We supply chamber modules to builders of wafer etch machines. Under each chuck, pins lift the wafer or its edge ring so that a robot can take it. We need a vacuum-sealed linear actuator with a stepper motor that raises one pin. It hangs below the chamber.

The chamber has a flat sealing face, a 10 mm pin passage and two M3 holes, 10 mm deep and 34 mm apart. Our pin is 2.45 to 2.49 mm across. Its groove is 2.2 mm across and 0.7 mm wide, centred 1.3 mm from the foot. It must snap in and pull out by hand.

Etch gas reaches everything on the vacuum side, so those parts must be replaceable without opening the drive. The machine must find home after a power cut and notice lost steps. The pin must stay put without power. Our harness takes a 4-way plug at 3 mm pitch (motor), a 5-way plug at 2.5 mm (home signal) and a 6-way header at 2 mm (position, 5 V).

The maker is a precision engineering firm with machining, sheet metal, welding and clean assembly. It has suppliers for casting, moulding, sintering, forging, coatings, motors, electronics and vacuum parts.

| Target | Value |
|---|---|
| Carried on the pin | 0.5 kg |
| Push at the pin, to free a stuck wafer | 25 N |
| Drive thrust | 30 N at 5 mm/s, 44 N at creep |
| Travel between stops | 25 mm, at least 20 usable |
| Step | 0.01 mm or finer |
| Supply | 24 V driver, 0.5 A a phase |
| Motor power | 2.45 W |
| Room below sealing face, without leads | 140 long, 70 x 40 mm |
| Mass | at most 350 g |
| Helium leak | at most 1e-9 std cm³/s |
| Life | 500,000 lifts |
| Surroundings | up to 50 °C |
| Volume | 1,500 a year |
| Works cost | €450 |

The designer's answer:

**What the pin pushes against**

The wafer is the small load. What matters is 25 N at the pin, plus whatever the seal adds. A sliding seal on the shaft would wear, shed particles and carry gas past on every stroke, so at 1e-9 std cm³/s I want a metal bellows.

A formed bellows gives about a third of its length as stroke, so 25 mm of lift would need some 75 mm. An edge-welded one does it between 50 and 25 mm, and the 25 mm saved decides whether the unit fits. I take 13 mm outside, 6 mm inside and 90 folds, so each fold moves only 25/90 = 0.28 mm.

The vacuum is inside the bellows. Air pushes the shaft toward the chamber over the mean diameter of 9.5 mm: 71 mm² x 0.101 N/mm² = 7.2 N. The bellows adds 0.11 N/mm x 12.5 mm = 1.4 N at either end of travel. The worst lift is with the chamber vented, when the air doesn't help: 25 + 1.4 N and a little for the moving weight, about 27 N of the rated 30. Coming down under vacuum, the drive has to pull about 8.6 N.

**Fitting the stroke into 140 mm**

A motor beside the tube would need a belt and more bearings, and in-line is simpler if it fits. With a turning screw and a nut on the slider, the screw needs 25 mm of empty length to run into at the bottom. The 5 mm shaft is too thin to hollow out for it. That makes 124 + 25 = 149 mm, over the limit. So I put the nut inside the rotor. The screw doesn't turn, and its tail retreats through the hollow motor, whose length I have to pay for anyway. The body then ends 123.8 mm below the sealing face.

The screw is 3.5 mm across with 1 mm lead. At 5 mm/s the rotor turns at 300 rpm, and a 1.8° step moves the pin 0.005 mm. With a mean thread diameter of 3 mm, a lead angle of 6.1° and friction of 0.1, 30 N takes 30 x 1.5 x tan 12° = 9.6 mN m, and 44 N takes 14. A 21 mm hybrid stepper with a 0.05 mm air gap should hold about 18 mN m. A 2 mm lead would need 21 mN m at 44 N, so it's out. At 0.49 A and 5.1 ohm in two phases the motor takes 2 x 0.49² x 5.1 = 2.45 W.

The nut is PPS and the screw rolled stainless; I buy them as a pair. At full lift only 5.5 turns stay engaged, which still keeps the thread pressure near 2 MPa at 44 N. At the lower stop the tail ends 1.25 mm short of the encoder's magnet.

Lifting thrust goes through the rear 8 x 12 x 3.5 bearing into a solid seat. A wave spring preloads the front bearing with 25 N, well above the 8.6 N pull. If the motor drives on against the lower stop, the rotor creeps forward 0.38 mm and the spring closes solid. That is hard on the spring, but it protects the encoder's magnet. Whether the spring keeps its 25 N afterwards is a question for its maker.

**Guiding, stopping and homing with one pin**

The slider runs in the tube's 15 mm bore on a split acetal ring, and a PTFE bush steadies the shaft at the front. The two supports are 37.5 mm apart, centre to centre, even at full lift. One steel pin in the slider passes through a slot in the tube and does three jobs. It takes the nut's torque (14 mN m at 8.75 mm is 1.6 N), it meets the slot's ends as the stops, and its head breaks the beam of a fork sensor 1.5 mm before the lower stop. At 44 N on a stop, with contact at the outer edge of the wall, it sees 44 x 2.8 / 1.48 = 83 MPa. That is the shank; the load on the thread's weaker 1.5 mm neck has to be worked out before release.

For lost steps, a magnetic angle sensor faces a magnet in the rotor's tail. An optical disc would do the same but would need keeping clean.

**A cartridge for the side that meets the gas**

Welding the bellows straight to the flange saves a piece, but a worn bellows then scraps the flange. Instead, bellows, shaft and a separate end ring form a cartridge that slides in from the front. The end ring is the floor and inner wall of the O-ring groove, so neither the flange nor its weld is in the vacuum. The 11 x 1.5 mm FKM O-ring lies outside the 10 mm passage and is squeezed from 1.5 to 1.15 mm, 23%. One dog screw holds the ring and another holds the shaft in the slider. Loosen both, with the second reached through a hole under the tube when the slider stands 2.5 mm above its lower stop, and the cartridge comes out with the drive untouched. The shaft's locking groove runs all round, so locking the slider on doesn't twist the bellows.

The lift pin drops into a socket, where a bent wire clip snaps into its groove.

**Making 1,500 a year for €450**

At this volume our own metal pieces, apart from the wire clip, come from bar. Cast or sintered ones would carry tooling and still need every seat machined. Cutting flange and tube as one would start from 60 x 28 x 85.5 mm, about 1.15 kg of stainless. As two pieces they start from about 0.65 kg, and the tube can be turned. A laser weld joins them 50 mm away from the acetal ring. It also leaves the motor screws a straight driver path before the flange goes on.

Vacuum pieces are 316 stainless and PTFE, apart from the clip in 301, the bellows' AM350 foil and the O-ring. The tube is 304, the slider free-cutting 303 and the motor's end bells milled 6061. Stator and rotor are bought as frameless sets, because tooling for our own laminations would never pay back. The encoder's base and cap and the lead grommet are moulded. They have thin walls and pockets, and a small tool costs less over a few years than milling each one. That asks for draft and even walls.

Every cable starts on a fixed part, so none flexes with the lift. Four motor leads run from a ring board through the grommet to their plug. The home sensor has its own cable, and the machine's position lead plugs into the encoder's header.

**Assembly**

The rotor is built up with both bearings on. They are 12 mm across and the stator bore is 12.1, so the stator slides over. Bells and tie screws close the motor, then the encoder goes on and the slider's screw is wound into the nut. This drive goes into the tube, followed by motor screws, stop pin, flange weld and cartridge. The slider's dog screw is tightened after the end ring's. Sensor, O-ring and mounting screw follow.

**Check**

- 0.5 kg and 25 N at the pin: to be tested. They need about 7 and 27 N with the chamber vented, so they hold if the drive gives its rated 30.
- 30 N at 5 mm/s: 9.6 mN m needed; running torque to be tested.
- 44 N at creep: not met yet. If thread friction rises to 0.15, it needs 17.5 of 18 mN m, so there is no real margin. And 18 is at standstill: in full steps a motor carries about 0.7 of it, 12.7, against the 14 needed. A stronger, longer motor set must be chosen; 16 mm of length is free.
- Travel: met, 25 mm, with 24 usable.
- Step: met, 0.005 mm.
- Supply and power: current met, 0.49 A a phase. The 2.45 W holds for cold copper; at 50 °C it's 2.7 W, so the buyer must say which counts.
- Room: met, 123.8 mm long, 60 wide and 34.4 high over the sensor's screw heads.
- Mass: about 300 g by estimate; to be weighed.
- Leak: to be tested. FKM lets helium through slowly, so the test must be short. In steady flow the ring passes well over 1e-9; if the buyer's limit counts that, the seal must be metal.
- Life and 50 °C: to be tested; I expect the nut to wear first. Its wear over 24 million turns, the bellows' fatigue and the winding's heat still need sums.
- Staying put without power: to be tested. There is no brake, and at a friction of 0.1 the 6.1° thread doesn't quite hold by itself, so the pin also relies on the motor's detent, whose torque its maker has yet to state.
- Home and lost steps: met by fork sensor and encoder, provided that the machine compares the encoder's counts with its steps.
- Vacuum parts replaceable: met; once the unit is off the chamber, two dog screws free the cartridge.
- Chamber holes, passage and plugs: met. The mounting screws reach 7.5 mm into the 10 mm holes; one comes parked in the flange, and its twin is added on installing.
- Lift pin: the clip matches its groove; snap and pull-out force to be tested.
- Cost: not costed, so the €450 stays open until suppliers' prices are in. The welded two-piece body, bar stock and bought motor sets serve it.

One trade-off remains: once the flange is welded on, the motor screws need an angled key.

design.py (build123d, millimetres) builds the pieces and their assembly, and ends with product, the parts list, where each made piece names the folder of its shop programs. Its other words: bodies: what moves as one, the first standing still; joins: how the copies of a body hold; joints: a tree, each at 0 in the pose drawn; flexible: thin and springy; stops: copies that meet at the end of a range; couples: gears, screws, belts and cables; springs: their two ends; cables: drawn only; order: each copy with the way it comes from, and how far; show: about six seconds of the product at work; stands: false if it is held, hung or bolted down; mounted: what a wall, door or bench holds; hosted: borne by the machine named in part_of; part_of: the larger machine; in_place: wound, tied or threaded where it sits; carries: the load of its use; yearly: how many are made in a year; spec: the ratings, loads, sizes and flows of such a product; lead: screwed in along its way; drives: what moves each axis; tools: tool points with their payload; unit: two parts of one bought reducer or screw. Part 1 of 2:

FILE: design.py
"""Vacuum pin lifter: a 21 mm hybrid stepper with a nut in its rotor pushes a bellows-sealed shaft.

Each piece is built along its own Z, which lies along the unit's X (toward the motor), with its own Y up.
"""
from math import cos, radians, sin, tan

from build123d import *


AXIS_H = 14
STROKE = 25
THRUST, PEAK_THRUST = 30, 44  # newtons at full speed and at creep, both at the rated current
WORK_LOAD = 25  # newtons at the pin
SPEED = 5  # mm a second
OFF_STOP = 2.5  # the slider stands this far ahead of its rear stop
OVERTRAVEL = 0.5  # left to each stop in use
TOP_LIFT = STROKE - OFF_STOP - OVERTRAVEL
EDGE = 0.3
LEAD_IN = 0.4
BASE = (Align.CENTER, Align.CENTER, Align.MIN)
PITCH = {1.6: 0.35, 2: 0.4, 3: 0.5, 9: 0.75}

# Flange
BOSS_L, BOSS_W, BOSS_T = 48, 17, 6
STEP_L, STEP_W, STEP_T = 51, 20, 3
PLATE_L, PLATE_W, PLATE_T = 60, 2 * AXIS_H, 3
PLATE_TOP_R, PLATE_FOOT_R = 11, 6
LEDGE_H, LEDGE_R = 3.5, 1
LEDGE_ROOT_R = 1.7
COLLAR_L = 6.5
FLANGE_T = BOSS_T + STEP_T + PLATE_T
FLANGE_L = FLANGE_T + COLLAR_L
MOUNT_PITCH = 34  # M3
MOUNT_CLEAR_D, CAPTIVE_THREAD_L = 3.4, 4
ORING_D, ORING_CORD = 11, 1.5  # O-ring 11 x 1.5
GROOVE_D, GROOVE_OUTER_D, GROOVE_DEEP = 11.2, 15.4, 1.15  # the end ring is its floor and inner wall, and stretches the ring 2%
END_RING_D, HEAD_D, HEAD_T = 14, 15.2, 2  # the bellows cartridge goes in from the front, up to its head
HEAD_SEAT = GROOVE_DEEP + HEAD_T
LOCK_AT = BOSS_T + STEP_T  # the cartridge's dog screw, from below
MOUNT_SCREW_L, MOUNT_THREAD_L, MOUNT_SHANK_D = 20, 5, 2.3
MOUNT_STANDS_OUT = 13.5  # one screw is parked in the far hole; its twin goes in when the unit is installed

# Tube, in one piece with the square block that carries motor and sensor
TUBE_D, TUBE_SEEN = 20, 51
SEAM_D, SEAM_W = 19.8, 1.6  # the band that takes the bead at the collar
BORE_D, SPIGOT_D = 15, 17  # one bore guides the slider and centres the motor
SPIGOT_L = 6
SLIP, SNUG, PRESS, RUN = 0.05, 0.03, 0.02, 0.06
FLAG_SEAT_D = 2.5  # the seat backs the thread's neck against bending
FLAG_SHANK_D = FLAG_SEAT_D - SNUG
SLOT_W = FLAG_SHANK_D + RUN
DOG_D, DOG_L, DOG_SCREW_L = 2, 0.9, 5  # ISO 4028 M3 x 5
DOG_HOLE_D, DOG_HOLE_DEEP = 2.2, 1.1
ACCESS_D = 3.4  # in the tube's underside, for the slider's dog screw
NECK_D, NECK_L, SQUARE_L = 18.6, 7, 9
BLOCK_L = NECK_L + SQUARE_L
TUBE_L = SPIGOT_L + TUBE_SEEN + BLOCK_L
BLOCK_HOLE_D, BLOCK_HOLE_SQUARE, HEAD_SHIFT = 2.8, 16.4, 0.45  # each motor screw shifts outward in its hole while its head passes the tube

# Motor; NEMA 8 face: four M2 on a 16 mm square, pilot 15
FRAME, FRAME_R = 21, 2
BOLT_SQUARE, BOLT_CLEAR_D = 16, 2.3
PILOT_D, PILOT_L = BORE_D, 2
FRONT_BELL_L, STACK_L, REAR_BELL_L = 7, 12, 8
MOTOR_L = FRONT_BELL_L + STACK_L + REAR_BELL_L
ROOM_D, FRONT_ROOM_L, REAR_ROOM_L = 19, 2.4, 4  # takes the end turns
REGISTER_D, REGISTER_L, REGISTER_PLAY = 26, 1.2, 0.01  # four corner lips on each bell centre the stator
CORNER_GROUND_L = 1.4  # four laminations at each end, ground true to the honed bore
LIP_D, LIP_T = 11, 1
TIE_L, TIE_HEAD_D, TIE_SINK = 20, 4.1, 3
NOTCH_W, NOTCH_L, NOTCH_R, NOTCH_FLOOR = 8.4, 4.9, 1.6, 6.9  # for the leads, open toward the stator
BEARING_BORE, BEARING_D, BEARING_W = 8, 12, 3.5  # MR128ZZ
BEARING_SEAT_D = BEARING_BORE + 0.005  # k5
PRELOAD_GAP, WAVE_D, WAVE_BORE, WAVE_T, WAVE_TURNS = 1.5, 11.8, 9.8, 0.28, 4  # 25 N, three times the vacuum's pull; at the rear stop it closes solid and stops the rotor
WAVE_BITE = 0.1  # drawn this far into each seat
STATOR_BORE, AIR_GAP, TOOTH_DEEP = 12.1, 0.05, 0.35
ROTOR_D = STATOR_BORE - 2 * AIR_GAP
POLES, POLE_TEETH, ROTOR_TEETH = 8, 5, 50
STEM_W, SHOE_D, YOKE_FLAT = 1.6, 13.5, 8.4
FORMER_T, COIL_T, COIL_FROM, COIL_TO = 0.3, 1.3, 7.1, 8
FORMER_H, POST_H, LINER, CROSSOVER = 2, 1.5, 0.1, 0.3
TERMINAL_D, TERMINAL_R, TERMINAL_L = 0.5, 8, 1.9
TERMINAL_ANGLES = (-22.5, 22.5, 157.5, 202.5)  # between the poles
MAGNET_D, MAGNET_BORE, MAGNET_T = 11.3, 8.3, 1.6
CUP_BORE = 8.2  # passes clear over the rear bearing seat
CUP_L = (STACK_L - MAGNET_T) / 2
SHOULDER_D, JOURNAL_BORE, JOURNAL_END_D = 9.6, 4, 7.9
SPACER_BORE = 8.1
NUT_D, NUT_L, NUT_ENGAGED = 6.3, 11.5, 5.5  # the screw's least engagement is at full lift; at the rear stop its tail stays clear of the encoder's magnet
NUT_LOCK_AT, NUT_FLAT, NUT_FLAT_L, NUT_SCREW_L = 10, 2.75, 1.8, 2  # ISO 4026 M1.6 in a notch
SCREW_D, LEAD, THREAD_DEEP, FLANK = 3.5, 1, 0.5, 15  # Tr 3.5 x 1
SCREW_STUD_L, SCREW_FLATS, SCREW_FLATS_L, THREAD_FROM, THREAD_PLAY = 3, 3, 2, 3.2, 0.08
RING_BOARD_D, RING_BOARD_BORE, RING_BOARD_T = 18.4, 12.4, 0.8
TONGUE_W, TONGUE_H, WIRE_PAD_H, PAD_HOLE_D = 7.6, 9.3, 8, 0.6  # the leads lie flat on the tongue's rear pads and leave straight
WIRE_D, WIRE_PITCH = 0.9, 1.7
GROMMET_L, GROMMET_W, GROMMET_T = 13, 5, 1.8
GROMMET_STEM, GROMMET_SET_BACK, GLUE_PLAY, WIRE_WAY_W = 1, 0.7, 0.2, 1.2
LABEL_L, LABEL_T, LABEL_FAR, LABEL_LOW = 13, 0.1, 5, -5

# Encoder
ENCODER_D, BASE_L, CAP_L = 21, 6.5, 4
TOWER_W, TOWER_H, TOWER_L = 15.6, 15, 4
CHEEK_AT, CHEEK_W, CHEEK_H = 7.8, 1.3, 9.5  # the cap guards the header on both sides
WALL, DRAFT, ROOT_R = 1.2, 1, 0.35
BASE_PILOT_L, BASE_HOLE_D = 0.6, 8.6
ENCODER_PITCH, ENCODER_CLEAR_D, POST_D, POST_CORED = 15.2, 1.8, 3.8, 0.6  # two M1.6
CAP_TOP, CAP_POST_D, CAP_SINK_D, CAP_SINK = 6.5, 5, 3.3, 1.7
BOARD_D, BOARD_T, TAB_W, TAB_H = 18, 1, 12.6, 13.2
SENSE_MAGNET_D, SENSE_MAGNET_T, SENSE_GAP, CHIP_T = 6, 2.5, 1, 1.75  # on the axis, facing an MT6701 in SO-8
HEADER_WAYS, HEADER_PITCH, HEADER_W, HEADER_T, HEADER_L = 6, 2, 13.9, 4.8, 7.6  # JST S6B-PH-K
HEADER_ROW, HEADER_BACK, HEADER_HOLE_D = 8.2, 1.35, 0.75

SHAFT_D, SHAFT_SPIGOT_D, SHAFT_SPIGOT_L, SHAFT_GROOVE_D, COLLAR_T = 5, 4, 6.5, 3.2, 1.5
# The bellows works from 50 to 25 about its free length, 0.28 a fold: +-250 MPa at the inner welds and under 2 N; it closes solid at 18
BELLOWS_D, BELLOWS_BORE, BELLOWS_LONGEST, FOIL, FOLDS = 13, 6, 50, 0.05, 90
BELLOWS_FREE = BELLOWS_LONGEST - STROKE / 2
WELD_LIP, RELIEF_W, RELIEF_D = 0.5, 1, 11
END_RING_L, LAND_SINK = 13, 0.05  # from the sealing face; the land stays under it, so that the flange seats
BUSH_D, BUSH_L, BUSH_RUN_L, BUSH_MOUTH_D, END_PLAY = 8, 12, 3.5, 6, 0.1
VENTS, VENT_D = 3, 1.5  # half-round grooves along the bush's bore
BUSH_THREAD_D, BUSH_THREAD_L, BUSH_TAP_DEEP, BUSH_SLOT_W, BUSH_SLOT_DEEP = 9, 4, 7, 2, 4  # M9 x 0.75; the slot takes a fork key and vents the thread
SLIDER_D, SLIDER_L, RING_SEAT_D, RING_L, RING_PLAY = 14.4, 11, 12, 3, 0.12
RING_LIP_D, RING_LIP_L, RING_GAP = 13, 0.7, 2
SLIDER_SOCKET_L, SLIDER_LOCK_AT, SLIDER_PIN_AT, PIN_SINK, FUNNEL = 7, 4, 2.5, 1.8, 0.6
SOCKET_D, SOCKET_L, SOCKET_OUT, STUD_L = 5.5, 6.5, 3, 4
FLATS, FLATS_L = 4.5, 3  # on the socket's nose and on the shaft's tip: a second spanner keeps the torque off the bellows
# The chamber's lift pin is 2.45 to 2.49 across, with a groove 2.2 across and 0.7 wide, 1.3 from its foot, into which the clip drops
LIFT_PIN_D, LIFT_PIN_DEEP, SOCKET_VENT_D = 2.5, 5.5, 1
CLIP_AT, CLIP_WIRE, CLIP_GROOVE_W, CLIP_GROOVE_D, CLIP_BITE = 4.2, 0.5, 0.7, 4.3, 0.15
CLIP_CORNER_R, CLIP_PAST, CLIP_PRELOAD = 0.8, 30, 3  # its tail reaches 30 degrees past centre
FLAG_D, FLAG_L, FLAG_FROM, FLAG_STUD_L, DRIVER_W, DRIVER_DEEP = 4, 5, 10.5, 3.2, 1, 0.8

SENSOR_L, SENSOR_W, SENSOR_T, FORK_W, FORK_L = 16, 13.4, 6, 6, 7
SENSOR_SEAM_AT, SENSOR_SEAM = 6.5, 0.3
SENSOR_PITCH, SENSOR_HOLE_D, SENSOR_HOLE_BACK, SENSOR_CABLE_D = 8, 3.2, 2.5, 2.7
SMALL_WASHER_D, SMALL_WASHER_T, LOCK_WASHER_D, LOCK_WASHER_T = 6, 0.5, 5.6, 1
PLUG_W, PLUG_T, PLUG_L, PLUG_PITCH = 12.5, 3.6, 8, 3
SHROUD_W, SHROUD_T, SHROUD_L, SHROUD_PITCH = 15, 6.5, 10, 2.5
SLEEVE_D, CORE_D, TAG_L, TAG_W = 2.9, 0.8, 24, 8

# Stations along X, from the motor's face
TUBE_X = -TUBE_L
FLANGE_X = TUBE_X + SPIGOT_L - FLANGE_L
BELLOWS_X = FLANGE_X + END_RING_L
BELLOWS_L = BELLOWS_LONGEST - OFF_STOP
BUSH_X = BELLOWS_X - WELD_LIP - BUSH_L
SOCKET_X = FLANGE_X - SOCKET_OUT
SHAFT_X = SOCKET_X + SOCKET_L
STEM_L = BELLOWS_X + BELLOWS_L - SHAFT_X
SHAFT_L = STEM_L + COLLAR_T + SHAFT_SPIGOT_L
SLIDER_X = BELLOWS_X + BELLOWS_L + COLLAR_T
PIN_X = SLIDER_X + SLIDER_PIN_AT
SLOT_MID = PIN_X + OFF_STOP - STROKE / 2 - TUBE_X
ACCESS_AT = SLIDER_X + SLIDER_LOCK_AT - TUBE_X
SCREW_X = SLIDER_X + SLIDER_L
JOURNAL_X = -4.5
SCREW_L = JOURNAL_X + NUT_ENGAGED + STROKE - OFF_STOP - SCREW_X
WAVE_X = LIP_T - PILOT_L
FRONT_BEARING_X = WAVE_X + PRELOAD_GAP
STACK_X = FRONT_BELL_L
REAR_BELL_X = STACK_X + STACK_L
REAR_BEARING_X = MOTOR_L - LIP_T - BEARING_W
SPACER_L = REAR_BEARING_X - REAR_BELL_X
TAIL_X = REAR_BEARING_X + BEARING_W + 0.4
RING_BOARD_X = REAR_BELL_X + FORMER_H
WIRE_X = RING_BOARD_X + RING_BOARD_T + 0.5
BOARD_X = MOTOR_L + BASE_L - BOARD_T
JOURNAL_END_X = BOARD_X - CHIP_T - SENSE_GAP
JOURNAL_L = JOURNAL_END_X - JOURNAL_X
SENSOR_SCREW_X = -6
SENSOR_X = SENSOR_SCREW_X + SENSOR_HOLE_BACK - SENSOR_L
FLAG_SEAT = SLIDER_D / 2 - PIN_SINK
SHAFT_GROOVE_W = DOG_D + END_PLAY
RING_GROOVE_W = RING_L + END_PLAY
RING_END = RING_LIP_L + RING_GROOVE_W

CORNERS = ((1, 1), (-1, 1), (-1, -1), (1, -1))
BOLTS = [(u * BOLT_SQUARE / 2, v * BOLT_SQUARE / 2) for u, v in CORNERS]
BLOCK_HOLES = [(u * BLOCK_HOLE_SQUARE / 2, v * BLOCK_HOLE_SQUARE / 2) for u, v in CORNERS]
MOUNTS = [(u * MOUNT_PITCH / 2, 0) for u in (1, -1)]
ENCODER_SCREWS = [(u * ENCODER_PITCH / 2, 0) for u in (1, -1)]
SENSOR_SCREWS = [u * SENSOR_PITCH / 2 for u in (1, -1)]
TERMINALS = [(TERMINAL_R * cos(radians(a)), TERMINAL_R * sin(radians(a))) for a in TERMINAL_ANGLES]
WIRE_PADS = [((k - 1.5) * WIRE_PITCH, WIRE_PAD_H) for k in range(4)]
HEADER_PINS = [((k - (HEADER_WAYS - 1) / 2) * HEADER_PITCH, HEADER_ROW) for k in range(HEADER_WAYS)]
SOCKET_ROOM, FLAG_RELIEF, SOCKET_RELIEF_D, FLAG_RELIEF_D = 0.3, 1, 2.3, 1.5
SENSOR_TAP_DEEP, SHAFT_TAP_DEEP = 7.5, 6.5


def half_section(points):
    """The half section of a turned piece, from (diameter, z) corners."""
    with BuildSketch(Plane.XZ, mode=Mode.PRIVATE) as section:
        Polygon(*[(d / 2, z) for d, z in points], align=None)
    return section.sketch


def tap_hole(d, deep):
    """A blind tapped hole down from z = 0: the thread, then the tap drill with its point."""
    core, thread = d - PITCH[d], deep - 1.5 * PITCH[d]
    with BuildPart(mode=Mode.PRIVATE) as hole:
        revolve(half_section([(0, 0), (d, 0), (d, -thread), (core, -thread), (core, -deep), (0, -deep - core / 2 * tan(radians(20)))]), Axis.Z)
    return hole.part


def rims(part, d, z):
    """The round edges of diameter d at height z."""
    return [e for e in part.edges().filter_by(GeomType.CIRCLE) if abs(e.radius - d / 2) < 1e-4 and abs(e.center().Z - z) < 1e-4]


def above(h, z=0):
    """The plane on top of a piece, h above its axis, looking up."""
    return Plane((0, h, z), x_dir=(1, 0, 0), z_dir=(0, 1, 0))


def below(h, z=0):
    """The plane under a piece, h below its axis, looking down."""
    return Plane((0, -h, z), x_dir=(1, 0, 0), z_dir=(0, -1, 0))


def plate_outline():
    with BuildSketch(mode=Mode.PRIVATE) as plate:
        Rectangle(PLATE_L, PLATE_W)
        fillet(plate.vertices().group_by(Axis.Y)[-1], PLATE_TOP_R)
        fillet(plate.vertices().group_by(Axis.Y)[0], PLATE_FOOT_R)
    return plate.sketch


def step_outline():
    with BuildSketch(mode=Mode.PRIVATE) as step:
        with Locations((0, (LEDGE_H - AXIS_H) / 2)):
            Rectangle(PLATE_L, AXIS_H + LEDGE_H)
        fillet(step.vertices().group_by(Axis.Y)[-1], LEDGE_R)
        fillet(step.vertices().group_by(Axis.Y)[0], PLATE_FOOT_R)
        SlotOverall(STEP_L, STEP_W)
        fillet([v for v in step.vertices() if abs(v.Y - LEDGE_H) < 1e-4 and abs(v.X) < STEP_L / 2], LEDGE_ROOT_R)
    return step.sketch


def make_flange():
    with BuildPart() as flange:
        with BuildSketch():
            SlotOverall(BOSS_L, BOSS_W)
        extrude(amount=BOSS_T)
        chamfer(flange.edges().group_by(Axis.Z)[0], EDGE)
        extrude(Plane.XY.offset(BOSS_T) * step_outline(), STEP_T)
        extrude(Plane.XY.offset(BOSS_T + STEP_T) * plate_outline(), PLATE_T)
        with Locations((0, 0, FLANGE_T)):
            Cylinder(TUBE_D / 2, COLLAR_L - SEAM_W / 2, align=BASE)
            Cylinder(SEAM_D / 2, COLLAR_L, align=BASE)
        with Locations((0, 0, FLANGE_L)):
            CounterBoreHole(END_RING_D / 2, SPIGOT_D / 2, SPIGOT_L + SOCKET_ROOM)
        Cylinder(GROOVE_OUTER_D / 2, HEAD_SEAT, align=BASE, mode=Mode.SUBTRACT)
        chamfer(rims(flange.part, SPIGOT_D, FLANGE_L), EDGE)
        chamfer(rims(flange.part, END_RING_D, HEAD_SEAT), EDGE / 2)
        with Locations(*MOUNTS):
            Cylinder(3 / 2, FLANGE_T, align=BASE, mode=Mode.SUBTRACT)
            Cylinder(MOUNT_CLEAR_D / 2, FLANGE_T - CAPTIVE_THREAD_L, align=BASE, mode=Mode.SUBTRACT)
        with Locations(below(AXIS_H, LOCK_AT)):
            Hole(3 / 2, AXIS_H)
    return flange.part


def make_tube():
    spigot = SPIGOT_D - SNUG
    with BuildPart() as tube:
        Cylinder(spigot / 2, SPIGOT_L, align=BASE)
        with Locations((0, 0, SPIGOT_L)):
            Cylinder(SEAM_D / 2, SEAM_W / 2, align=BASE)
            Cylinder(NECK_D / 2, TUBE_SEEN + NECK_L, align=BASE)
        with Locations((0, 0, SPIGOT_L + SEAM_W / 2 - EDGE)):
            Cone(SEAM_D / 2, TUBE_D / 2, EDGE, align=BASE)
        with Locations((0, 0, SPIGOT_L + SEAM_W / 2)):
            Cylinder(TUBE_D / 2, TUBE_SEEN - SEAM_W / 2, align=BASE)
        with BuildSketch(Plane.XY.offset(TUBE_L - SQUARE_L)):
            RectangleRounded(FRAME, FRAME, FRAME_R / 2)
            with Locations(*BLOCK_HOLES):
                Circle(BLOCK_HOLE_D / 2, mode=Mode.SUBTRACT)
        extrude(amount=SQUARE_L)
        Hole(BORE_D / 2)
        chamfer(rims(tube.part, spigot, 0) + rims(tube.part, BORE_D, 0) + rims(tube.part, BORE_D, TUBE_L), EDGE)
        with BuildSketch(above(0, SLOT_MID)):
            SlotCenterToCenter(STROKE, SLOT_W, rotation=90)
        extrude(amount=TUBE_D, mode=Mode.SUBTRACT)
        with Locations(below(TUBE_D / 2, ACCESS_AT)):
            Hole(ACCESS_D / 2, TUBE_D / 2)
        with Locations(*[above(FRAME / 2, SENSOR_SCREW_X - TUBE_X).location * Pos(u, 0) for u in SENSOR_SCREWS]):
            add(tap_hole(3, SENSOR_TAP_DEEP), mode=Mode.SUBTRACT)
    return tube.part


def make_end_ring():
    body, lip_at, core = END_RING_D - SNUG, END_RING_L - WELD_LIP, BUSH_THREAD_D - PITCH[BUSH_THREAD_D]
    with BuildPart() as ring:
        with Locations((0, 0, LAND_SINK)):
            Cylinder(GROOVE_D / 2, GROOVE_DEEP, align=BASE)
        with Locations((0, 0, GROOVE_DEEP)):
            Cylinder(HEAD_D / 2, HEAD_T, align=BASE)
            Cylinder(body / 2, lip_at - RELIEF_W - GROOVE_DEEP, align=BASE)
            Cylinder(RELIEF_D / 2, lip_at - GROOVE_DEEP, align=BASE)
        with Locations((0, 0, lip_at)):
            Cylinder(BELLOWS_D / 2, WELD_LIP, align=BASE)
        Hole(BELLOWS_BORE / 2)
        Cylinder(BUSH_D / 2, lip_at, align=BASE, mode=Mode.SUBTRACT)
        Cylinder(core / 2, BUSH_TAP_DEEP, align=BASE, mode=Mode.SUBTRACT)
        with Locations((0, 0, BUSH_TAP_DEEP)):  # leads the bush into its seat
            Cone(core / 2, BUSH_D / 2, LEAD_IN, align=BASE, mode=Mode.SUBTRACT)
        Cylinder(BUSH_THREAD_D / 2, BUSH_TAP_DEEP - 1.5 * PITCH[BUSH_THREAD_D], align=BASE, mode=Mode.SUBTRACT)
        chamfer(rims(ring.part, body, lip_at - RELIEF_W), LEAD_IN)
        chamfer(rims(ring.part, GROOVE_D, LAND_SINK) + rims(ring.part, BUSH_THREAD_D, LAND_SINK), EDGE / 2)
        with Locations(below(body / 2, LOCK_AT)):
            Hole(DOG_HOLE_D / 2, DOG_HOLE_DEEP)
    return ring.part


def make_front_bush():
    """Screws into the end ring up to its lip, and comes out from the front once the socket is off."""
    with BuildPart() as bush:
        Cylinder((BUSH_D - SLIP) / 2, BUSH_L, align=BASE)
        Cylinder(BUSH_THREAD_D / 2, BUSH_THREAD_L - LEAD_IN, align=BASE)
        with Locations((0, 0, BUSH_THREAD_L - LEAD_IN)):
            Cone(BUSH_THREAD_D / 2, (BUSH_D - SLIP) / 2, LEAD_IN, align=BASE)
        Hole(SHAFT_D / 2)
        Cylinder(BUSH_MOUTH_D / 2, BUSH_L - BUSH_RUN_L, align=BASE, mode=Mode.SUBTRACT)
        chamfer(rims(bush.part, BUSH_D - SLIP, BUSH_L) + rims(bush.part, SHAFT_D, BUSH_L), EDGE)
        Box(BUSH_THREAD_D, BUSH_SLOT_W, BUSH_SLOT_DEEP, align=BASE, mode=Mode.SUBTRACT)
        with Locations((0, 0, BUSH_L)):  # vent the bellows into the chamber
            with PolarLocations(SHAFT_D / 2, VENTS):
                Hole(VENT_D / 2, BUSH_RUN_L + LEAD_IN)
    return bush.part


def make_bellows():
    fold = (BELLOWS_L - 2 * FOIL) / FOLDS
    across = 2 * FOIL * (BELLOWS_D - BELLOWS_BORE) / fold  # the foil, measured along a diameter
    crests = [((BELLOWS_D, BELLOWS_BORE + across)[k % 2], FOIL + k * fold / 2) for k in range(1, 2 * FOLDS)]
    with BuildPart() as bellows:
        revolve(half_section([(BELLOWS_D, 0), *crests, (BELLOWS_D, BELLOWS_L), (BELLOWS_D - across, BELLOWS_L),
                              *[(d - across, z) for d, z in crests[::-1]], (BELLOWS_D - across, 0)]), Axis.Z)
    return bellows.part


def make_output_shaft():
    """The spigot's groove runs all round, so the slider locks on at whatever angle the welds left the shaft."""
    d, spigot = SHAFT_D - RUN, SHAFT_SPIGOT_D - SNUG
    with BuildPart() as shaft:
        Cylinder(d / 2, STEM_L, align=BASE)
        with Locations((0, 0, STEM_L)):
            Cylinder(BELLOWS_D / 2, WELD_LIP, align=BASE)
            Cylinder(RELIEF_D / 2, COLLAR_T, align=BASE)
            Cylinder(spigot / 2, COLLAR_T + SHAFT_SPIGOT_L, align=BASE)
        with BuildSketch(Plane.XY.offset(STEM_L + COLLAR_T + SLIDER_LOCK_AT)):
            Circle(SHAFT_SPIGOT_D)
            Circle(SHAFT_GROOVE_D / 2, mode=Mode.SUBTRACT)
        extrude(amount=SHAFT_GROOVE_W / 2, both=True, mode=Mode.SUBTRACT)
        chamfer(rims(shaft.part, d, 0), EDGE)
        chamfer(rims(shaft.part, spigot, SHAFT_L), FUNNEL)
        with Locations(Rot(180, 0, 0)):
            add(tap_hole(3, SHAFT_TAP_DEEP), mode=Mode.SUBTRACT)
        with PolarLocations((FLATS + SHAFT_D) / 2, 2):
            Box(SHAFT_D, SHAFT_D, FLATS_L, align=BASE, mode=Mode.SUBTRACT)
    return shaft.part


CLIP_CHORD = LIFT_PIN_D / 2 - CLIP_BITE + CLIP_WIRE / 2
CLIP_R = (CLIP_GROOVE_D + CLIP_WIRE) / 2


def make_pin_socket():
    with BuildPart() as socket:
        Cylinder(SOCKET_D / 2, SOCKET_L, align=BASE)
        with Locations((0, 0, SOCKET_L)):
            Cylinder(3 / 2, STUD_L, align=BASE)
        Hole(SOCKET_VENT_D / 2)
        Cylinder(LIFT_PIN_D / 2, LIFT_PIN_DEEP, align=BASE, mode=Mode.SUBTRACT)
        chamfer(rims(socket.part, SOCKET_D, 0) + rims(socket.part, LIFT_PIN_D, 0) + rims(socket.part, 3, SOCKET_L + STUD_L), EDGE)
        with BuildSketch(Plane.XY.offset(SOCKET_L)):  # thread relief
            Circle(3 / 2)
            Circle(SOCKET_RELIEF_D / 2, mode=Mode.SUBTRACT)
        extrude(amount=RELIEF_W, mode=Mode.SUBTRACT)
        with BuildSketch(Plane.XY.offset(CLIP_AT - CLIP_GROOVE_W / 2)):  # the clip's groove, cut through to the bore on one side
            Circle(SOCKET_D)
            Circle(CLIP_GROOVE_D / 2, mode=Mode.SUBTRACT)
            with Locations((0, CLIP_CHORD - CLIP_WIRE / 2)):
                Rectangle(SOCKET_D, SOCKET_D, align=(Align.CENTER, Align.MIN))
        extrude(amount=CLIP_GROOVE_W, mode=Mode.SUBTRACT)
        with PolarLocations((FLATS + SOCKET_D) / 2, 2):
            Box(SOCKET_D, SOCKET_D, FLATS_L, align=BASE, mode=Mode.SUBTRACT)
    return socket.part


CLIP_CORNER = Vector(((CLIP_R - CLIP_CORNER_R) ** 2 - (CLIP_CHORD - CLIP_CORNER_R) ** 2) ** 0.5, CLIP_CHORD - CLIP_CORNER_R)
CLIP_TURN = CLIP_CORNER.get_angle(Vector(0, 1))
CLIP_LEG = 2 * CLIP_CORNER.X + CLIP_WIRE
CLIP_WRAP = 180 - CLIP_TURN + CLIP_PAST


def make_pin_clip():
    with BuildPart() as clip:
        with BuildLine() as path:
            leg = Line((CLIP_CORNER.X - CLIP_LEG, CLIP_CHORD), (CLIP_CORNER.X, CLIP_CHORD))
            corner = JernArc(leg @ 1, leg % 1, CLIP_CORNER_R, -CLIP_TURN)
            JernArc(corner @ 1, corner % 1, CLIP_R, -CLIP_WRAP)
        with BuildSketch(Plane(leg @ 0, z_dir=leg % 0)):
            Circle(CLIP_WIRE / 2)
        sweep(path=path.line)
    return clip.part


def make_slider():
    with BuildPart() as slider:
        Cylinder(RING_LIP_D / 2, SLIDER_L, align=BASE)
        Cylinder(SLIDER_D / 2, SLIDER_L - RING_END, align=BASE)
        with BuildSketch(Plane.XY.offset(SLIDER_L - RING_END)):  # the guide ring's groove
            Circle(SLIDER_D / 2)
            Circle(RING_SEAT_D / 2, mode=Mode.SUBTRACT)
        extrude(amount=RING_GROOVE_W, mode=Mode.SUBTRACT)
        Hole(2 / 2)
        Cylinder(SHAFT_SPIGOT_D / 2, SLIDER_SOCKET_L, align=BASE, mode=Mode.SUBTRACT)
        chamfer(rims(slider.part, SLIDER_D, 0) + rims(slider.part, RING_LIP_D, SLIDER_L), EDGE)
        chamfer(rims(slider.part, SHAFT_SPIGOT_D, 0), FUNNEL)
        with Locations(above(SLIDER_D / 2, SLIDER_PIN_AT)):
            CounterBoreHole(2 / 2, FLAG_SEAT_D / 2, PIN_SINK, SLIDER_D / 2)
        with Locations(below(SLIDER_D / 2, SLIDER_LOCK_AT)):
            Hole(3 / 2, SLIDER_D / 2)
    return slider.part


def make_guide_ring():
    """Split, so that it springs over the slider's lip and warmth can't bind it in the bore."""
    with BuildPart() as ring:
        Cylinder((BORE_D - RING_PLAY) / 2, RING_L, align=BASE)
        Hole(RING_SEAT_D / 2)
        chamfer(rims(ring.part, BORE_D - RING_PLAY, 0) + rims(ring.part, BORE_D - RING_PLAY, RING_L) + rims(ring.part, RING_SEAT_D, RING_L), EDGE)
        with Locations((BORE_D / 2, 0)):
            Box(BORE_D, RING_GAP, RING_L, align=BASE, mode=Mode.SUBTRACT)
    return ring.part


FLAG_SHANK_L = FLAG_FROM - FLAG_SEAT


def make_flag_pin():
    with BuildPart() as pin:
        revolve(half_section([(0, -FLAG_STUD_L), (2 - 2 * EDGE, -FLAG_STUD_L), (2, EDGE - FLAG_STUD_L), (2, -FLAG_RELIEF), (FLAG_RELIEF_D, -FLAG_RELIEF), (FLAG_RELIEF_D, 0),
                              (FLAG_SHANK_D, 0), (FLAG_SHANK_D, FLAG_SHANK_L), (FLAG_D, FLAG_SHANK_L), (FLAG_D, FLAG_SHANK_L + FLAG_L - EDGE),
                              (FLAG_D - 2 * EDGE, FLAG_SHANK_L + FLAG_L), (0, FLAG_SHANK_L + FLAG_L)]), Axis.Z)
        with Locations((0, 0, FLAG_SHANK_L + FLAG_L)):
            Box(DRIVER_W, FLAG_D, 2 * DRIVER_DEEP, mode=Mode.SUBTRACT)
    return pin.part


def thread_turn(inner, outer, width, opens):
    """One turn of the trapezoidal groove between two radii; opens is 1 in the screw and -1 in the nut."""
    half = [width / 2 + opens * (r - (SCREW_D - THREAD_DEEP) / 2) * tan(radians(FLANK)) for r in (inner, outer)]
    with BuildPart(mode=Mode.PRIVATE) as turn:
        with BuildLine(mode=Mode.PRIVATE) as path:
            Helix(LEAD, LEAD, SCREW_D / 2)
        with BuildSketch(Plane.XZ):
            Polygon((inner, -half[0]), (outer, -half[1]), (outer, half[1]), (inner, half[0]), align=None)
        sweep(path=path.line, is_frenet=True)
    return turn.part


def make_lead_screw():
    groove = thread_turn(SCREW_D / 2 - THREAD_DEEP, SCREW_D / 2 + THREAD_PLAY, LEAD / 2 + THREAD_PLAY, 1)
    with BuildPart() as screw:
        Cylinder(SCREW_D / 2, SCREW_L, align=BASE)
        with Locations((0, 0, -SCREW_STUD_L)):
            Cylinder(2 / 2, SCREW_STUD_L, align=BASE)
        chamfer(rims(screw.part, SCREW_D, SCREW_L) + rims(screw.part, 2, -SCREW_STUD_L), EDGE)
        with Locations((0, 0, EDGE)):  # spanner flats
            with PolarLocations((SCREW_FLATS + SCREW_D) / 2, 2):
                Box(SCREW_D, SCREW_D, SCREW_FLATS_L, align=BASE, mode=Mode.SUBTRACT)
        with Locations(*[(0, 0, THREAD_FROM + k * LEAD) for k in range(int((SCREW_L - THREAD_FROM) / LEAD) + 2)]):
            add(groove, mode=Mode.SUBTRACT)
    return screw.part


def register_corners(d):
    """The four corners of the motor's square that lie outside the diameter d."""
    with BuildSketch(mode=Mode.PRIVATE) as corners:
        RectangleRounded(FRAME, FRAME, FRAME_R)
        Circle(d / 2, mode=Mode.SUBTRACT)
    return corners.sketch


def register_lead_in(z, way):
    """The cone that chamfers a bell's lips, whose tips lie at z and point this way."""
    with BuildPart(mode=Mode.PRIVATE) as cone:
        revolve(half_section([(0, z), (REGISTER_D + 2 * EDGE, z), (REGISTER_D - 2 * EDGE, z - 2 * way * EDGE), (0, z - 2 * way * EDGE)]), Axis.Z)
    return cone.part


def make_front_bell():
    with BuildPart() as bell:
        with BuildSketch():
            RectangleRounded(FRAME, FRAME, FRAME_R)
            with Locations(*BOLTS):
                Circle(2 / 2, mode=Mode.SUBTRACT)
        extrude(amount=FRONT_BELL_L)
        with Locations((0, 0, -PILOT_L)):
            Cylinder((PILOT_D - SLIP) / 2, PILOT_L, align=BASE)
        Hole(LIP_D / 2)
        with Locations((0, 0, FRONT_BELL_L)):
            CounterBoreHole(BEARING_D / 2, ROOM_D / 2, FRONT_ROOM_L, FRONT_BELL_L - WAVE_X)
        chamfer(rims(bell.part, PILOT_D - SLIP, -PILOT_L) + rims(bell.part, BEARING_D, FRONT_BELL_L - FRONT_ROOM_L)
                + rims(bell.part, ROOM_D, FRONT_BELL_L), EDGE)
        extrude(Plane.XY.offset(FRONT_BELL_L) * register_corners(REGISTER_D), REGISTER_L)
        add(register_lead_in(FRONT_BELL_L + REGISTER_L, 1), mode=Mode.SUBTRACT)
    return bell.part


def make_rear_bell():
    with BuildPart() as bell:
        with BuildSketch():
            RectangleRounded(FRAME, FRAME, FRAME_R)
            Circle(LIP_D / 2, mode=Mode.SUBTRACT)
            with Locations(*ENCODER_SCREWS):
                Circle(1.6 / 2, mode=Mode.SUBTRACT)
        extrude(amount=REAR_BELL_L)
        Cylinder(ROOM_D / 2, REAR_ROOM_L, align=BASE, mode=Mode.SUBTRACT)
        Cylinder(BEARING_D / 2, REAR_BELL_L - LIP_T, align=BASE, mode=Mode.SUBTRACT)
        chamfer(rims(bell.part, ROOM_D, 0) + rims(bell.part, BEARING_D, REAR_ROOM_L) + rims(bell.part, LIP_D, REAR_BELL_L), EDGE)
        with Locations(*[(u, v, REAR_BELL_L) for u, v in BOLTS]):
            CounterBoreHole(BOLT_CLEAR_D / 2, TIE_HEAD_D / 2, TIE_SINK)
        with BuildSketch(above(NOTCH_FLOOR)):
            RectangleRounded(NOTCH_W, 2 * NOTCH_L, NOTCH_R)
        extrude(amount=FRAME, mode=Mode.SUBTRACT)
        extrude(register_corners(REGISTER_D), -REGISTER_L)
        add(register_lead_in(-REGISTER_L, -1), mode=Mode.SUBTRACT)
    return bell.part


def winding_room():
    """The eight slots between yoke, pole stems and pole shoes."""
    with BuildSketch(mode=Mode.PRIVATE) as room:
        RegularPolygon(YOKE_FLAT, POLES, major_radius=False, rotation=180 / POLES)
        Circle(SHOE_D / 2, mode=Mode.SUBTRACT)
        with PolarLocations(YOKE_FLAT, POLES):
            Rectangle(YOKE_FLAT / 2, STEM_W, mode=Mode.SUBTRACT)
        with PolarLocations(SHOE_D / 2, POLES, 180 / POLES):
            Rectangle(SHOE_D - STATOR_BORE + 0.4, 1)
        Circle(STATOR_BORE / 2)
    return room.sketch


def make_stator_core():
    with BuildPart() as core:
        with BuildSketch():
            RectangleRounded(FRAME, FRAME, FRAME_R)
        extrude(amount=STACK_L)
        with BuildSketch(Plane.XY, Plane.XY.offset(STACK_L - CORNER_GROUND_L)):
            Circle(FRAME)
            Circle((REGISTER_D - REGISTER_PLAY) / 2, mode=Mode.SUBTRACT)
        extrude(amount=CORNER_GROUND_L, mode=Mode.SUBTRACT)
        chamfer(core.edges().group_by(Axis.Z)[0] + core.edges().group_by(Axis.Z)[-1], EDGE / 2)
        with Locations(*BOLTS):
            Hole(BOLT_CLEAR_D / 2)
        with BuildSketch():
            add(winding_room())
            for pole in range(POLES):
                first = pole * 360 / POLES - (POLE_TEETH - 2) * 180 / ROTOR_TEETH
                with PolarLocations(STATOR_BORE / 2, POLE_TEETH - 1, first, (POLE_TEETH - 1) * 360 / ROTOR_TEETH):
                    Rectangle(1.6 * TOOTH_DEEP, TOOTH_DEEP)
        extrude(amount=STACK_L, mode=Mode.SUBTRACT)
    return core.part


def make_coil_former():
    with BuildPart() as former:
        with BuildSketch():
            Circle(ROOM_D / 2 - LEAD_IN)
            add(winding_room(), mode=Mode.SUBTRACT)
            Circle(STATOR_BORE / 2 + EDGE, mode=Mode.SUBTRACT)
        extrude(amount=FORMER_T)
        with BuildSketch():  # the flanges that keep the end turns in
            Circle(ROOM_D / 2 - LEAD_IN)
            RegularPolygon(YOKE_FLAT, POLES, major_radius=False, rotation=180 / POLES, mode=Mode.SUBTRACT)
            with PolarLocations(COIL_FROM - EDGE, POLES):
                Rectangle(EDGE, 2.5 * STEM_W)
        extrude(amount=FORMER_H)
        with PolarLocations(TERMINAL_R + EDGE, POLES, 180 / POLES):  # the terminal posts
            Box(POST_H, 2 * TERMINAL_D, POST_H, align=BASE)
    return former.part


def make_stator_winding():
    """Eight coils, the bundle of crossover wires on their rear ends, and the four terminal pins."""
    top = STACK_L + FORMER_T + COIL_T
    with BuildPart() as coil:
        with BuildSketch(Plane.YZ.offset(COIL_FROM)):
            with Locations((0, STACK_L / 2)):
                RectangleRounded(STEM_W + 2 * (LINER + COIL_T), STACK_L + 2 * (FORMER_T + COIL_T), COIL_T)
                Rectangle(STEM_W + 2 * LINER, STACK_L + 2 * FORMER_T, mode=Mode.SUBTRACT)
        extrude(amount=COIL_TO - COIL_FROM)
    with BuildPart() as winding:
        with PolarLocations(0, POLES):
            add(coil.part)
        with BuildSketch(Plane.XY.offset(top - LINER / 2)):
            Circle(COIL_FROM + 2 * CROSSOVER)
            Circle(COIL_FROM + CROSSOVER, mode=Mode.SUBTRACT)
            with Locations(*[Rot(0, 0, a) * Pos(TERMINAL_R - CROSSOVER, 0) for a in TERMINAL_ANGLES]):
                Rectangle(2 * CROSSOVER, CROSSOVER)
        extrude(amount=CROSSOVER)
        with Locations(*[(u, v, STACK_L + POST_H) for u, v in TERMINALS]):
            Cylinder(TERMINAL_D / 2, TERMINAL_L, align=BASE)
    return winding.part


def make_rotor_cup():
    with BuildPart() as cup:
        with BuildSketch():
            Circle(ROTOR_D / 2)
            Circle(CUP_BORE / 2, mode=Mode.SUBTRACT)
            with PolarLocations(ROTOR_D / 2, ROTOR_TEETH):
                Rectangle(2 * TOOTH_DEEP, 1.2 * TOOTH_DEEP, mode=Mode.SUBTRACT)
        extrude(amount=CUP_L)
        chamfer(rims(cup.part, CUP_BORE, 0), EDGE)
    return cup.part


def plain_ring(d, bore, length):
    with BuildPart() as ring:
        Cylinder(d / 2, length, align=BASE)
        Hole(bore / 2)
    return ring.part


def make_rotor_magnet():
    return plain_ring(MAGNET_D, MAGNET_BORE, MAGNET_T)


def make_rotor_spacer():
    with BuildPart() as spacer:
        Cylinder(SHOULDER_D / 2, SPACER_L, align=BASE)
        Hole(SPACER_BORE / 2)
        chamfer(rims(spacer.part, SPACER_BORE, 0), EDGE)
    return spacer.part


JOURNAL = [(d, x - JOURNAL_X) for d, x in (
    (JOURNAL_END_D - EDGE, JOURNAL_X), (JOURNAL_END_D, JOURNAL_X + EDGE / 2), (JOURNAL_END_D, FRONT_BEARING_X - EDGE), (BEARING_SEAT_D, FRONT_BEARING_X - EDGE),
    (BEARING_SEAT_D, FRONT_BEARING_X + BEARING_W), (SHOULDER_D, FRONT_BEARING_X + BEARING_W), (SHOULDER_D, STACK_X),
    (CUP_BORE + PRESS, STACK_X), (CUP_BORE + PRESS, REAR_BELL_X - LEAD_IN), (BEARING_SEAT_D, REAR_BELL_X), (BEARING_SEAT_D, TAIL_X - EDGE),
    (JOURNAL_END_D, TAIL_X), (JOURNAL_END_D, JOURNAL_END_X - EDGE), (JOURNAL_END_D - 2 * EDGE, JOURNAL_END_X))]


def make_rotor_journal():
    with BuildPart() as journal:
        revolve(half_section([(0, 0), *JOURNAL, (0, JOURNAL_L)]), Axis.Z)
        Hole(JOURNAL_BORE / 2)
        Cylinder(NUT_D / 2, NUT_L, align=BASE, mode=Mode.SUBTRACT)
        with Locations((0, 0, JOURNAL_L)):
            Hole((SENSE_MAGNET_D + SLIP) / 2, SENSE_MAGNET_T)
        chamfer(rims(journal.part, NUT_D, 0) + rims(journal.part, SENSE_MAGNET_D + SLIP, JOURNAL_L), EDGE)
        with Locations(above(SHOULDER_D / 2, NUT_LOCK_AT)):
            Hole(1.6 / 2, SHOULDER_D / 2)
    return journal.part


def make_rotor_nut():
    core = SCREW_D / 2 - THREAD_DEEP + THREAD_PLAY
    groove = thread_turn(core - THREAD_PLAY, SCREW_D / 2 + THREAD_PLAY, LEAD / 2, -1)
    first = (SCREW_X + THREAD_FROM + LEAD / 2 - JOURNAL_X) % LEAD - 2 * LEAD
    with BuildPart() as nut:
        Cylinder((NUT_D - SLIP) / 2, NUT_L, align=BASE)
        Hole(core)
        chamfer(rims(nut.part, NUT_D - SLIP, NUT_L), EDGE)
        with Locations(above(NUT_FLAT, NUT_LOCK_AT)):
            Box(NUT_D, NUT_FLAT_L, NUT_D, align=BASE, mode=Mode.SUBTRACT)
        with Locations(*[(0, 0, first + k * LEAD) for k in range(int(NUT_L / LEAD) + 3)]):
            add(groove, mode=Mode.SUBTRACT)
    return nut.part


RACE_D, BALL_D, BALLS = (BEARING_BORE + BEARING_D) / 2, 1.2, 12


def make_bearing_inner():
    with BuildPart() as ring:
        add(plain_ring(RACE_D - 0.8, BEARING_BORE, BEARING_W))
        chamfer(rims(ring.part, BEARING_BORE, 0) + rims(ring.part, BEARING_BORE, BEARING_W), EDGE / 2)
        with Locations((0, 0, BEARING_W / 2)):
            Torus(RACE_D / 2, BALL_D / 2 + 0.02, mode=Mode.SUBTRACT)
    return ring.part


def make_bearing_outer():
    with BuildPart() as ring:
        add(plain_ring(BEARING_D, RACE_D + 0.8, BEARING_W))
        chamfer(rims(ring.part, BEARING_D, 0) + rims(ring.part, BEARING_D, BEARING_W), EDGE / 2)
        with Locations((0, 0, EDGE), (0, 0, BEARING_W - EDGE - 0.15)):  # shields
            add(plain_ring(RACE_D + 1, RACE_D - 0.7, 0.15))
        with Locations((0, 0, BEARING_W / 2)):
            with PolarLocations(RACE_D / 2, BALLS):
                Sphere(BALL_D / 2, rotation=(0, 0, 180))
    return ring.part


def make_wave_spring():
    """Turns of three waves each, crest to crest, as fitted."""
    r, turn = (WAVE_D + WAVE_BORE) / 4, (PRELOAD_GAP + 2 * WAVE_BITE) / WAVE_TURNS
    wave = [(-1.2, 0), (-0.9, 0), (-0.6, 1), (-0.4, 1), (0.4, 0), (0.6, 0), (0.9, 1), (1.2, 1)]
    with BuildPart() as spring:
        with BuildSketch(Plane.XZ):
            for k in range(WAVE_TURNS):
                under = [(u * r, k * turn + (up + k) % 2 * (turn - WAVE_T)) for u, up in wave]
                Polygon(*under, *[(x, z + WAVE_T) for x, z in under[::-1]], align=None)
        extrude(amount=WAVE_D, both=True)
        add(plain_ring(WAVE_D, WAVE_BORE, WAVE_TURNS * turn), mode=Mode.INTERSECT)
    return spring.part


def ring_board_outline():
    with BuildSketch(mode=Mode.PRIVATE) as outline:
        Circle(RING_BOARD_D / 2)
        with Locations((0, TONGUE_H / 2)):
            RectangleRounded(TONGUE_W, TONGUE_H, EDGE)
        fillet([v for v in outline.vertices() if abs(Vector(v).length - RING_BOARD_D / 2) < 1e-4 and v.Y > 1], 0.6)
        Circle(RING_BOARD_BORE / 2, mode=Mode.SUBTRACT)
    return outline.sketch


def make_termination_board():
    with BuildPart() as board:
        extrude(ring_board_outline(), RING_BOARD_T)
        with Locations(*TERMINALS):
            Hole(PAD_HOLE_D / 2)
    return board.part


def grommet_outside():
    with BuildPart(mode=Mode.PRIVATE) as body:
        with BuildSketch():
            with Locations((0, -GROMMET_SET_BACK)):
                RectangleRounded(GROMMET_L, GROMMET_W, 1.5)
        extrude(amount=GROMMET_T, taper=DRAFT)
        fillet(body.edges().group_by(Axis.Z)[-1], 0.8)
        with BuildSketch():  # the stem fills the bell's notch
            with Locations((0, WIRE_X - REAR_BELL_X - NOTCH_L / 2)):
                Rectangle(NOTCH_W - GLUE_PLAY, NOTCH_L - GLUE_PLAY)
            fillet(vertices().group_by(Axis.Y)[0], NOTCH_R - GLUE_PLAY / 2)
            fillet(vertices().group_by(Axis.Y)[-1], EDGE)
        extrude(amount=-GROMMET_STEM, taper=DRAFT)
    return body.part


def grommet_inside():
    """The way for the four leads."""
    with BuildPart(mode=Mode.PRIVATE) as way:
        with BuildSketch(Plane.XY.offset(GROMMET_T)):
            SlotCenterToCenter(3 * WIRE_PITCH, WIRE_WAY_W)
        extrude(amount=-GROMMET_T - GROMMET_STEM, taper=-DRAFT)
    return way.part


def make_grommet():
    with BuildPart() as grommet:
        add(grommet_outside())
        add(grommet_inside(), mode=Mode.SUBTRACT)
    return grommet.part


def round_posts(r, post_d, top=None):
    """The outline of a round room with a screw post on each side; top cuts it off flat."""
    with BuildSketch(mode=Mode.PRIVATE) as room:
        Circle(r)
        if top:
            with Locations((0, top)):
                Rectangle(ENCODER_D, ENCODER_D, align=(Align.CENTER, Align.MIN), mode=Mode.SUBTRACT)
        with PolarLocations(ENCODER_PITCH / 2 + post_d / 2, 2):
            SlotOverall(2 * post_d, post_d, mode=Mode.SUBTRACT)
        fillet([v for v in room.vertices() if abs(Vector(v).length - r) < 1e-4 and abs(v.Y) > 1], 2 * ROOT_R)
    return room.sketch


def base_outside():
    """The encoder base before it is hollowed; the parting is its rear rim."""
    with BuildPart(mode=Mode.PRIVATE) as body:
        with BuildSketch(Plane.XY.offset(BASE_L)):
            Circle(ENCODER_D / 2)
        extrude(amount=-BASE_L, taper=DRAFT)
        with BuildSketch(Plane.XY.offset(BASE_L)):
            with Locations((0, TOWER_H / 2)):
                RectangleRounded(TOWER_W, TOWER_H, 1.2)
        extrude(amount=-TOWER_L, taper=DRAFT)
        fillet([e for e in body.edges(Select.NEW) if e.center().Z < BASE_L - EDGE], ROOT_R)
        with BuildSketch():
            Circle(LIP_D / 2 - SLIP)
        extrude(amount=-BASE_PILOT_L)
        fillet(rims(body.part, LIP_D - 2 * SLIP, 0), EDGE)
    return body.part


def base_inside():
    """The room for magnet, chip and header pins, with the two cored posts standing in it."""
    with BuildPart(mode=Mode.PRIVATE) as tower:
        with BuildSketch(Plane.XY.offset(BASE_L)):
            with Locations((0, (TOWER_H - WALL) / 2)):
                RectangleRounded(TOWER_W - 2 * WALL, TOWER_H - WALL, 2 * ROOT_R)
        extrude(amount=WALL - TOWER_L, taper=DRAFT)
        fillet(tower.edges().group_by(Axis.Z)[0], ROOT_R)
    with BuildPart(mode=Mode.PRIVATE) as seat:  # the board lies on the posts
        with BuildSketch(Plane.XY.offset(BASE_L)):
            Circle(ENCODER_D / 2 - WALL + ROOT_R / 4)
        extrude(amount=-BOARD_T, taper=DRAFT)
        fillet(seat.edges().group_by(Axis.Z)[0], ROOT_R)
    with BuildPart(mode=Mode.PRIVATE) as room:
        extrude(Plane.XY.offset(BASE_L) * round_posts(ENCODER_D / 2 - WALL, POST_D), WALL - BASE_L, taper=DRAFT)
        fillet(room.edges().group_by(Axis.Z)[0], ROOT_R)
        add(seat.part)
        add(tower.part)
        with Locations((0, 0, -BASE_PILOT_L)):
            Cylinder(BASE_HOLE_D / 2, BASE_L, align=BASE)
        with BuildSketch():
            with PolarLocations(ENCODER_PITCH / 2 + POST_CORED / 2, 2):
                SlotCenterToCenter(POST_CORED, ENCODER_CLEAR_D)
        extrude(amount=BASE_L, taper=-DRAFT / 2)
    return room.part


def make_encoder_base():
    with BuildPart() as base:
        add(base_outside())
        add(base_inside(), mode=Mode.SUBTRACT)
    return base.part


def cap_outside():
    with BuildPart(mode=Mode.PRIVATE) as body:
        with BuildSketch():
            Circle(ENCODER_D / 2)
            with Locations((0, CAP_TOP)):
                Rectangle(ENCODER_D, ENCODER_D, align=(Align.CENTER, Align.MIN), mode=Mode.SUBTRACT)
        extrude(amount=CAP_L, taper=DRAFT)
        fillet(body.edges().group_by(Axis.Z)[-1], 2 * ROOT_R)
        with BuildSketch():
            with Locations(*[(u * CHEEK_AT, CAP_TOP - WALL) for u in (1, -1)]):
                RectangleRounded(CHEEK_W, CHEEK_H - CAP_TOP + WALL, ROOT_R, align=(Align.CENTER, Align.MIN))
        extrude(amount=CAP_L - 2 * ROOT_R, taper=DRAFT)
        fillet([e for e in body.edges(Select.NEW) if e.length > CAP_L / 2], ROOT_R)
        with Locations(*[(u, v, CAP_L) for u, v in ENCODER_SCREWS]):
            Hole(CAP_SINK_D / 2, CAP_SINK)
    return body.part


def cap_inside():
    with BuildPart(mode=Mode.PRIVATE) as room:
        extrude(Plane.XY.offset(CAP_L - WALL) * round_posts(ENCODER_D / 2 - WALL, CAP_POST_D, CAP_TOP - WALL), WALL - CAP_L, taper=-DRAFT)
        fillet(room.edges().group_by(Axis.Z)[-1], ROOT_R)
        with Locations(*ENCODER_SCREWS):
            Cylinder(ENCODER_CLEAR_D / 2, CAP_L - CAP_SINK, align=BASE)
    return room.part


def make_encoder_cap():
    with BuildPart() as cap:
        add(cap_outside())
        add(cap_inside(), mode=Mode.SUBTRACT)
    return cap.part


def board_outline():
    with BuildSketch(mode=Mode.PRIVATE) as outline:
        Circle(BOARD_D / 2)
        with Locations((0, TAB_H / 2)):
            RectangleRounded(TAB_W, TAB_H, 0.5)
        fillet([v for v in outline.vertices() if abs(Vector(v).length - BOARD_D / 2) < 1e-4 and v.Y > 0], 1)
        with PolarLocations(ENCODER_PITCH / 2 + ENCODER_CLEAR_D / 2, 2):
            SlotOverall(2 * ENCODER_CLEAR_D, ENCODER_CLEAR_D, mode=Mode.SUBTRACT)
    return outline.sketch


def make_encoder_board():
    with BuildPart() as board:
        extrude(board_outline(), BOARD_T)
        with Locations(*HEADER_PINS):
            Hole(HEADER_HOLE_D / 2)
    return board.part

def make_encoder_header():
    """Its tails are cropped after soldering."""
    top = HEADER_ROW - HEADER_BACK + HEADER_L
    with BuildPart() as header:
        with Locations((0, top - HEADER_L / 2)):
            Box(HEADER_W, HEADER_L, HEADER_T, align=BASE)
        with Locations((0, top, HEADER_T / 2)):
            Box(HEADER_W - 1.2, HEADER_L + 2, HEADER_T - 1.4, mode=Mode.SUBTRACT)
        with Locations(*[(u, v, -BOARD_T - 1.2) for u, v in HEADER_PINS]):
            Box(0.5, 0.5, BOARD_T + 1.2, align=BASE)
        with Locations(*[(u, top - HEADER_L / 2, HEADER_T / 2) for u, v in HEADER_PINS]):
            Box(0.5, HEADER_L - 2, 0.5)
    return header.part


def make_encoder_magnet():
    with BuildPart() as magnet:
        Cylinder(SENSE_MAGNET_D / 2, SENSE_MAGNET_T, align=BASE)
        chamfer(magnet.edges().filter_by(GeomType.CIRCLE), EDGE / 2)
    return magnet.part


def make_home_sensor():
    """Lies along its own X, fork toward -X, on z = 0."""
    with BuildPart() as sensor:
        with BuildSketch():
            Rectangle(SENSOR_L, SENSOR_W, align=(Align.MIN, Align.CENTER))
            Rectangle(2 * FORK_L, FORK_W, mode=Mode.SUBTRACT)
            fillet(vertices().group_by(Axis.X)[-1], 0.8)
            with Locations(*[(SENSOR_L - SENSOR_HOLE_BACK, u) for u in SENSOR_SCREWS]):
                Circle(SENSOR_HOLE_D / 2, mode=Mode.SUBTRACT)
        extrude(amount=SENSOR_T)
        chamfer([e for e in sensor.edges().filter_by(Axis.X).group_by(Axis.Z)[-1] if abs(e.center().Y) > FORK_W], LEAD_IN)
        with Locations(*[(SENSOR_SEAM_AT, u * SENSOR_W / 2) for u in (1, -1)]):  # the seams of the arms' covers
            Box(SENSOR_SEAM, SENSOR_SEAM, SENSOR_T, align=BASE, mode=Mode.SUBTRACT)
        with Locations((1.5, 0, SENSOR_T / 2)):  # the beam's slits
            Box(0.8, FORK_W + 0.6, 1.8, mode=Mode.SUBTRACT)
        with Locations((FORK_L + 2, 0, SENSOR_T)):  # the indicator's window
            Hole(0.7, 0.3)
    return sensor.part


def make_motor_plug():
    """Leads enter at z = 0; the latch is on +Y."""
    with BuildPart() as plug:
        with BuildSketch():
            RectangleRounded(PLUG_W, PLUG_T, 0.4)
        extrude(amount=PLUG_L)
        with Locations((0, PLUG_T / 2 + 0.3, 0.5)):
            Box(PLUG_W - 6, 0.6, 2, align=BASE)
        with BuildSketch(Plane.XZ.offset(-PLUG_T / 2 - 0.6)):
            with Locations((0, PLUG_L / 2 - 0.4)):
                RectangleRounded(PLUG_W - 3, PLUG_L - 1.4, 1)
        extrude(amount=-1)
        with Locations((0, -PLUG_T / 2 - 0.3)):
            Box(PLUG_W, 0.8, 3, align=BASE)
        with GridLocations(PLUG_PITCH, 0, 4, 1):
            Box(1.8, 2.2, PLUG_L - 1, align=BASE, mode=Mode.SUBTRACT)
            Box(1.1, 1.1, PLUG_L, align=BASE, mode=Mode.SUBTRACT)
    return plug.part


def make_sensor_plug():
    """Leads enter at z = 0; the shroud opens toward +Z."""
    with BuildPart() as plug:
        with BuildSketch():
            RectangleRounded(SHROUD_W - 1, SHROUD_T - 1.5, 0.4)
        extrude(amount=SHROUD_L / 3)
        with BuildSketch(Plane.XY.offset(SHROUD_L / 3)):
            RectangleRounded(SHROUD_W, SHROUD_T, 0.5)
        extrude(amount=SHROUD_L * 2 / 3)
        with Locations((0, 0, SHROUD_L / 2)):
            Box(SHROUD_W - 1.4, SHROUD_T - 1.4, SHROUD_L, align=BASE, mode=Mode.SUBTRACT)
        with Locations((0, -SHROUD_T / 2 - 0.5, SHROUD_L / 3)):  # the catch
            Box(SHROUD_W - 1, 1, SHROUD_L / 2, align=BASE)
        with GridLocations(SHROUD_PITCH, 0, 5, 1):
            Box(1.8, 2.2, SHROUD_L / 3, align=BASE, mode=Mode.SUBTRACT)
        with Locations((0, 0, SHROUD_L / 2)):
            with GridLocations(SHROUD_PITCH, 0, 5, 1):
                Box(0.64, 0.64, SHROUD_L / 2 - 1, align=BASE)
    return plug.part


def make_cable_tag():
    """Wrapped round the cable along Z; its flag stands out toward +X."""
    with BuildPart() as tag:
        with BuildSketch(Plane.XZ):
            Polygon((0, 0), (2, 0), (TAG_W, TAG_L - 3), (0, TAG_L), align=None)
        extrude(amount=LABEL_T, both=True)
        Cylinder(SENSOR_CABLE_D / 2 + 2 * LABEL_T, TAG_L, align=BASE)
        Cylinder(SENSOR_CABLE_D / 2, TAG_L, align=BASE, mode=Mode.SUBTRACT)
    return tag.part


def make_motor_label():
    with BuildPart() as label:
        with BuildSketch():
            RectangleRounded(FRAME + 2 * LABEL_T, FRAME + 2 * LABEL_T, FRAME_R + LABEL_T)
            RectangleRounded(FRAME, FRAME, FRAME_R, mode=Mode.SUBTRACT)
            with Locations((LABEL_FAR, LABEL_LOW)):
                Rectangle(FRAME, FRAME, align=(Align.MAX, Align.MIN), mode=Mode.INTERSECT)
        extrude(amount=LABEL_L)
        fillet([e for e in label.edges() if abs(e.length - LABEL_T) < 1e-4], 1)
    return label.part


def make_cap_screw(d, length):
    """ISO 4762."""
    head, key = {1.6: (3, 1.5), 2: (3.8, 1.5), 3: (5.5, 2.5)}[d]
    with BuildPart() as screw:
        Cylinder(head / 2, d, align=BASE)
        with Locations((0, 0, -length)):
            Cylinder(d / 2, length, align=BASE)
        chamfer(rims(screw.part, head, d) + rims(screw.part, d, -length), d / 10)
        with BuildSketch(Plane.XY.offset(d)):
            RegularPolygon(key / 2, 6, major_radius=False)
        extrude(amount=-0.55 * d, mode=Mode.SUBTRACT)
    return screw.part


def make_captive_screw():
    """M3, with its shank turned down behind the thread and a washer rolled on under the head."""
    with BuildPart() as screw:
        add(make_cap_screw(3, MOUNT_SCREW_L))
        with Locations((0, 0, MOUNT_THREAD_L - MOUNT_SCREW_L)):
            add(plain_ring(SMALL_WASHER_D, MOUNT_SHANK_D, MOUNT_SCREW_L - MOUNT_THREAD_L), mode=Mode.SUBTRACT)
        with Locations((0, 0, -SMALL_WASHER_T)):
            Cylinder(SMALL_WASHER_D / 2, SMALL_WASHER_T, align=BASE)
    return screw.part


def make_pan_screw(length):
    """ISO 7045 M3."""
    with BuildPart() as screw:
        Cylinder(5.6 / 2, 2.4, align=BASE)
        fillet(rims(screw.part, 5.6, 2.4), 1.3)
        with Locations((0, 0, -length)):
            Cylinder(3 / 2, length, align=BASE)
        chamfer(rims(screw.part, 3, -length), 0.36)
        with Locations((0, 0, 2.4)):
            Box(2.8, 0.6, 2.6, mode=Mode.SUBTRACT)
            Box(0.6, 2.8, 2.6, mode=Mode.SUBTRACT)
    return screw.part
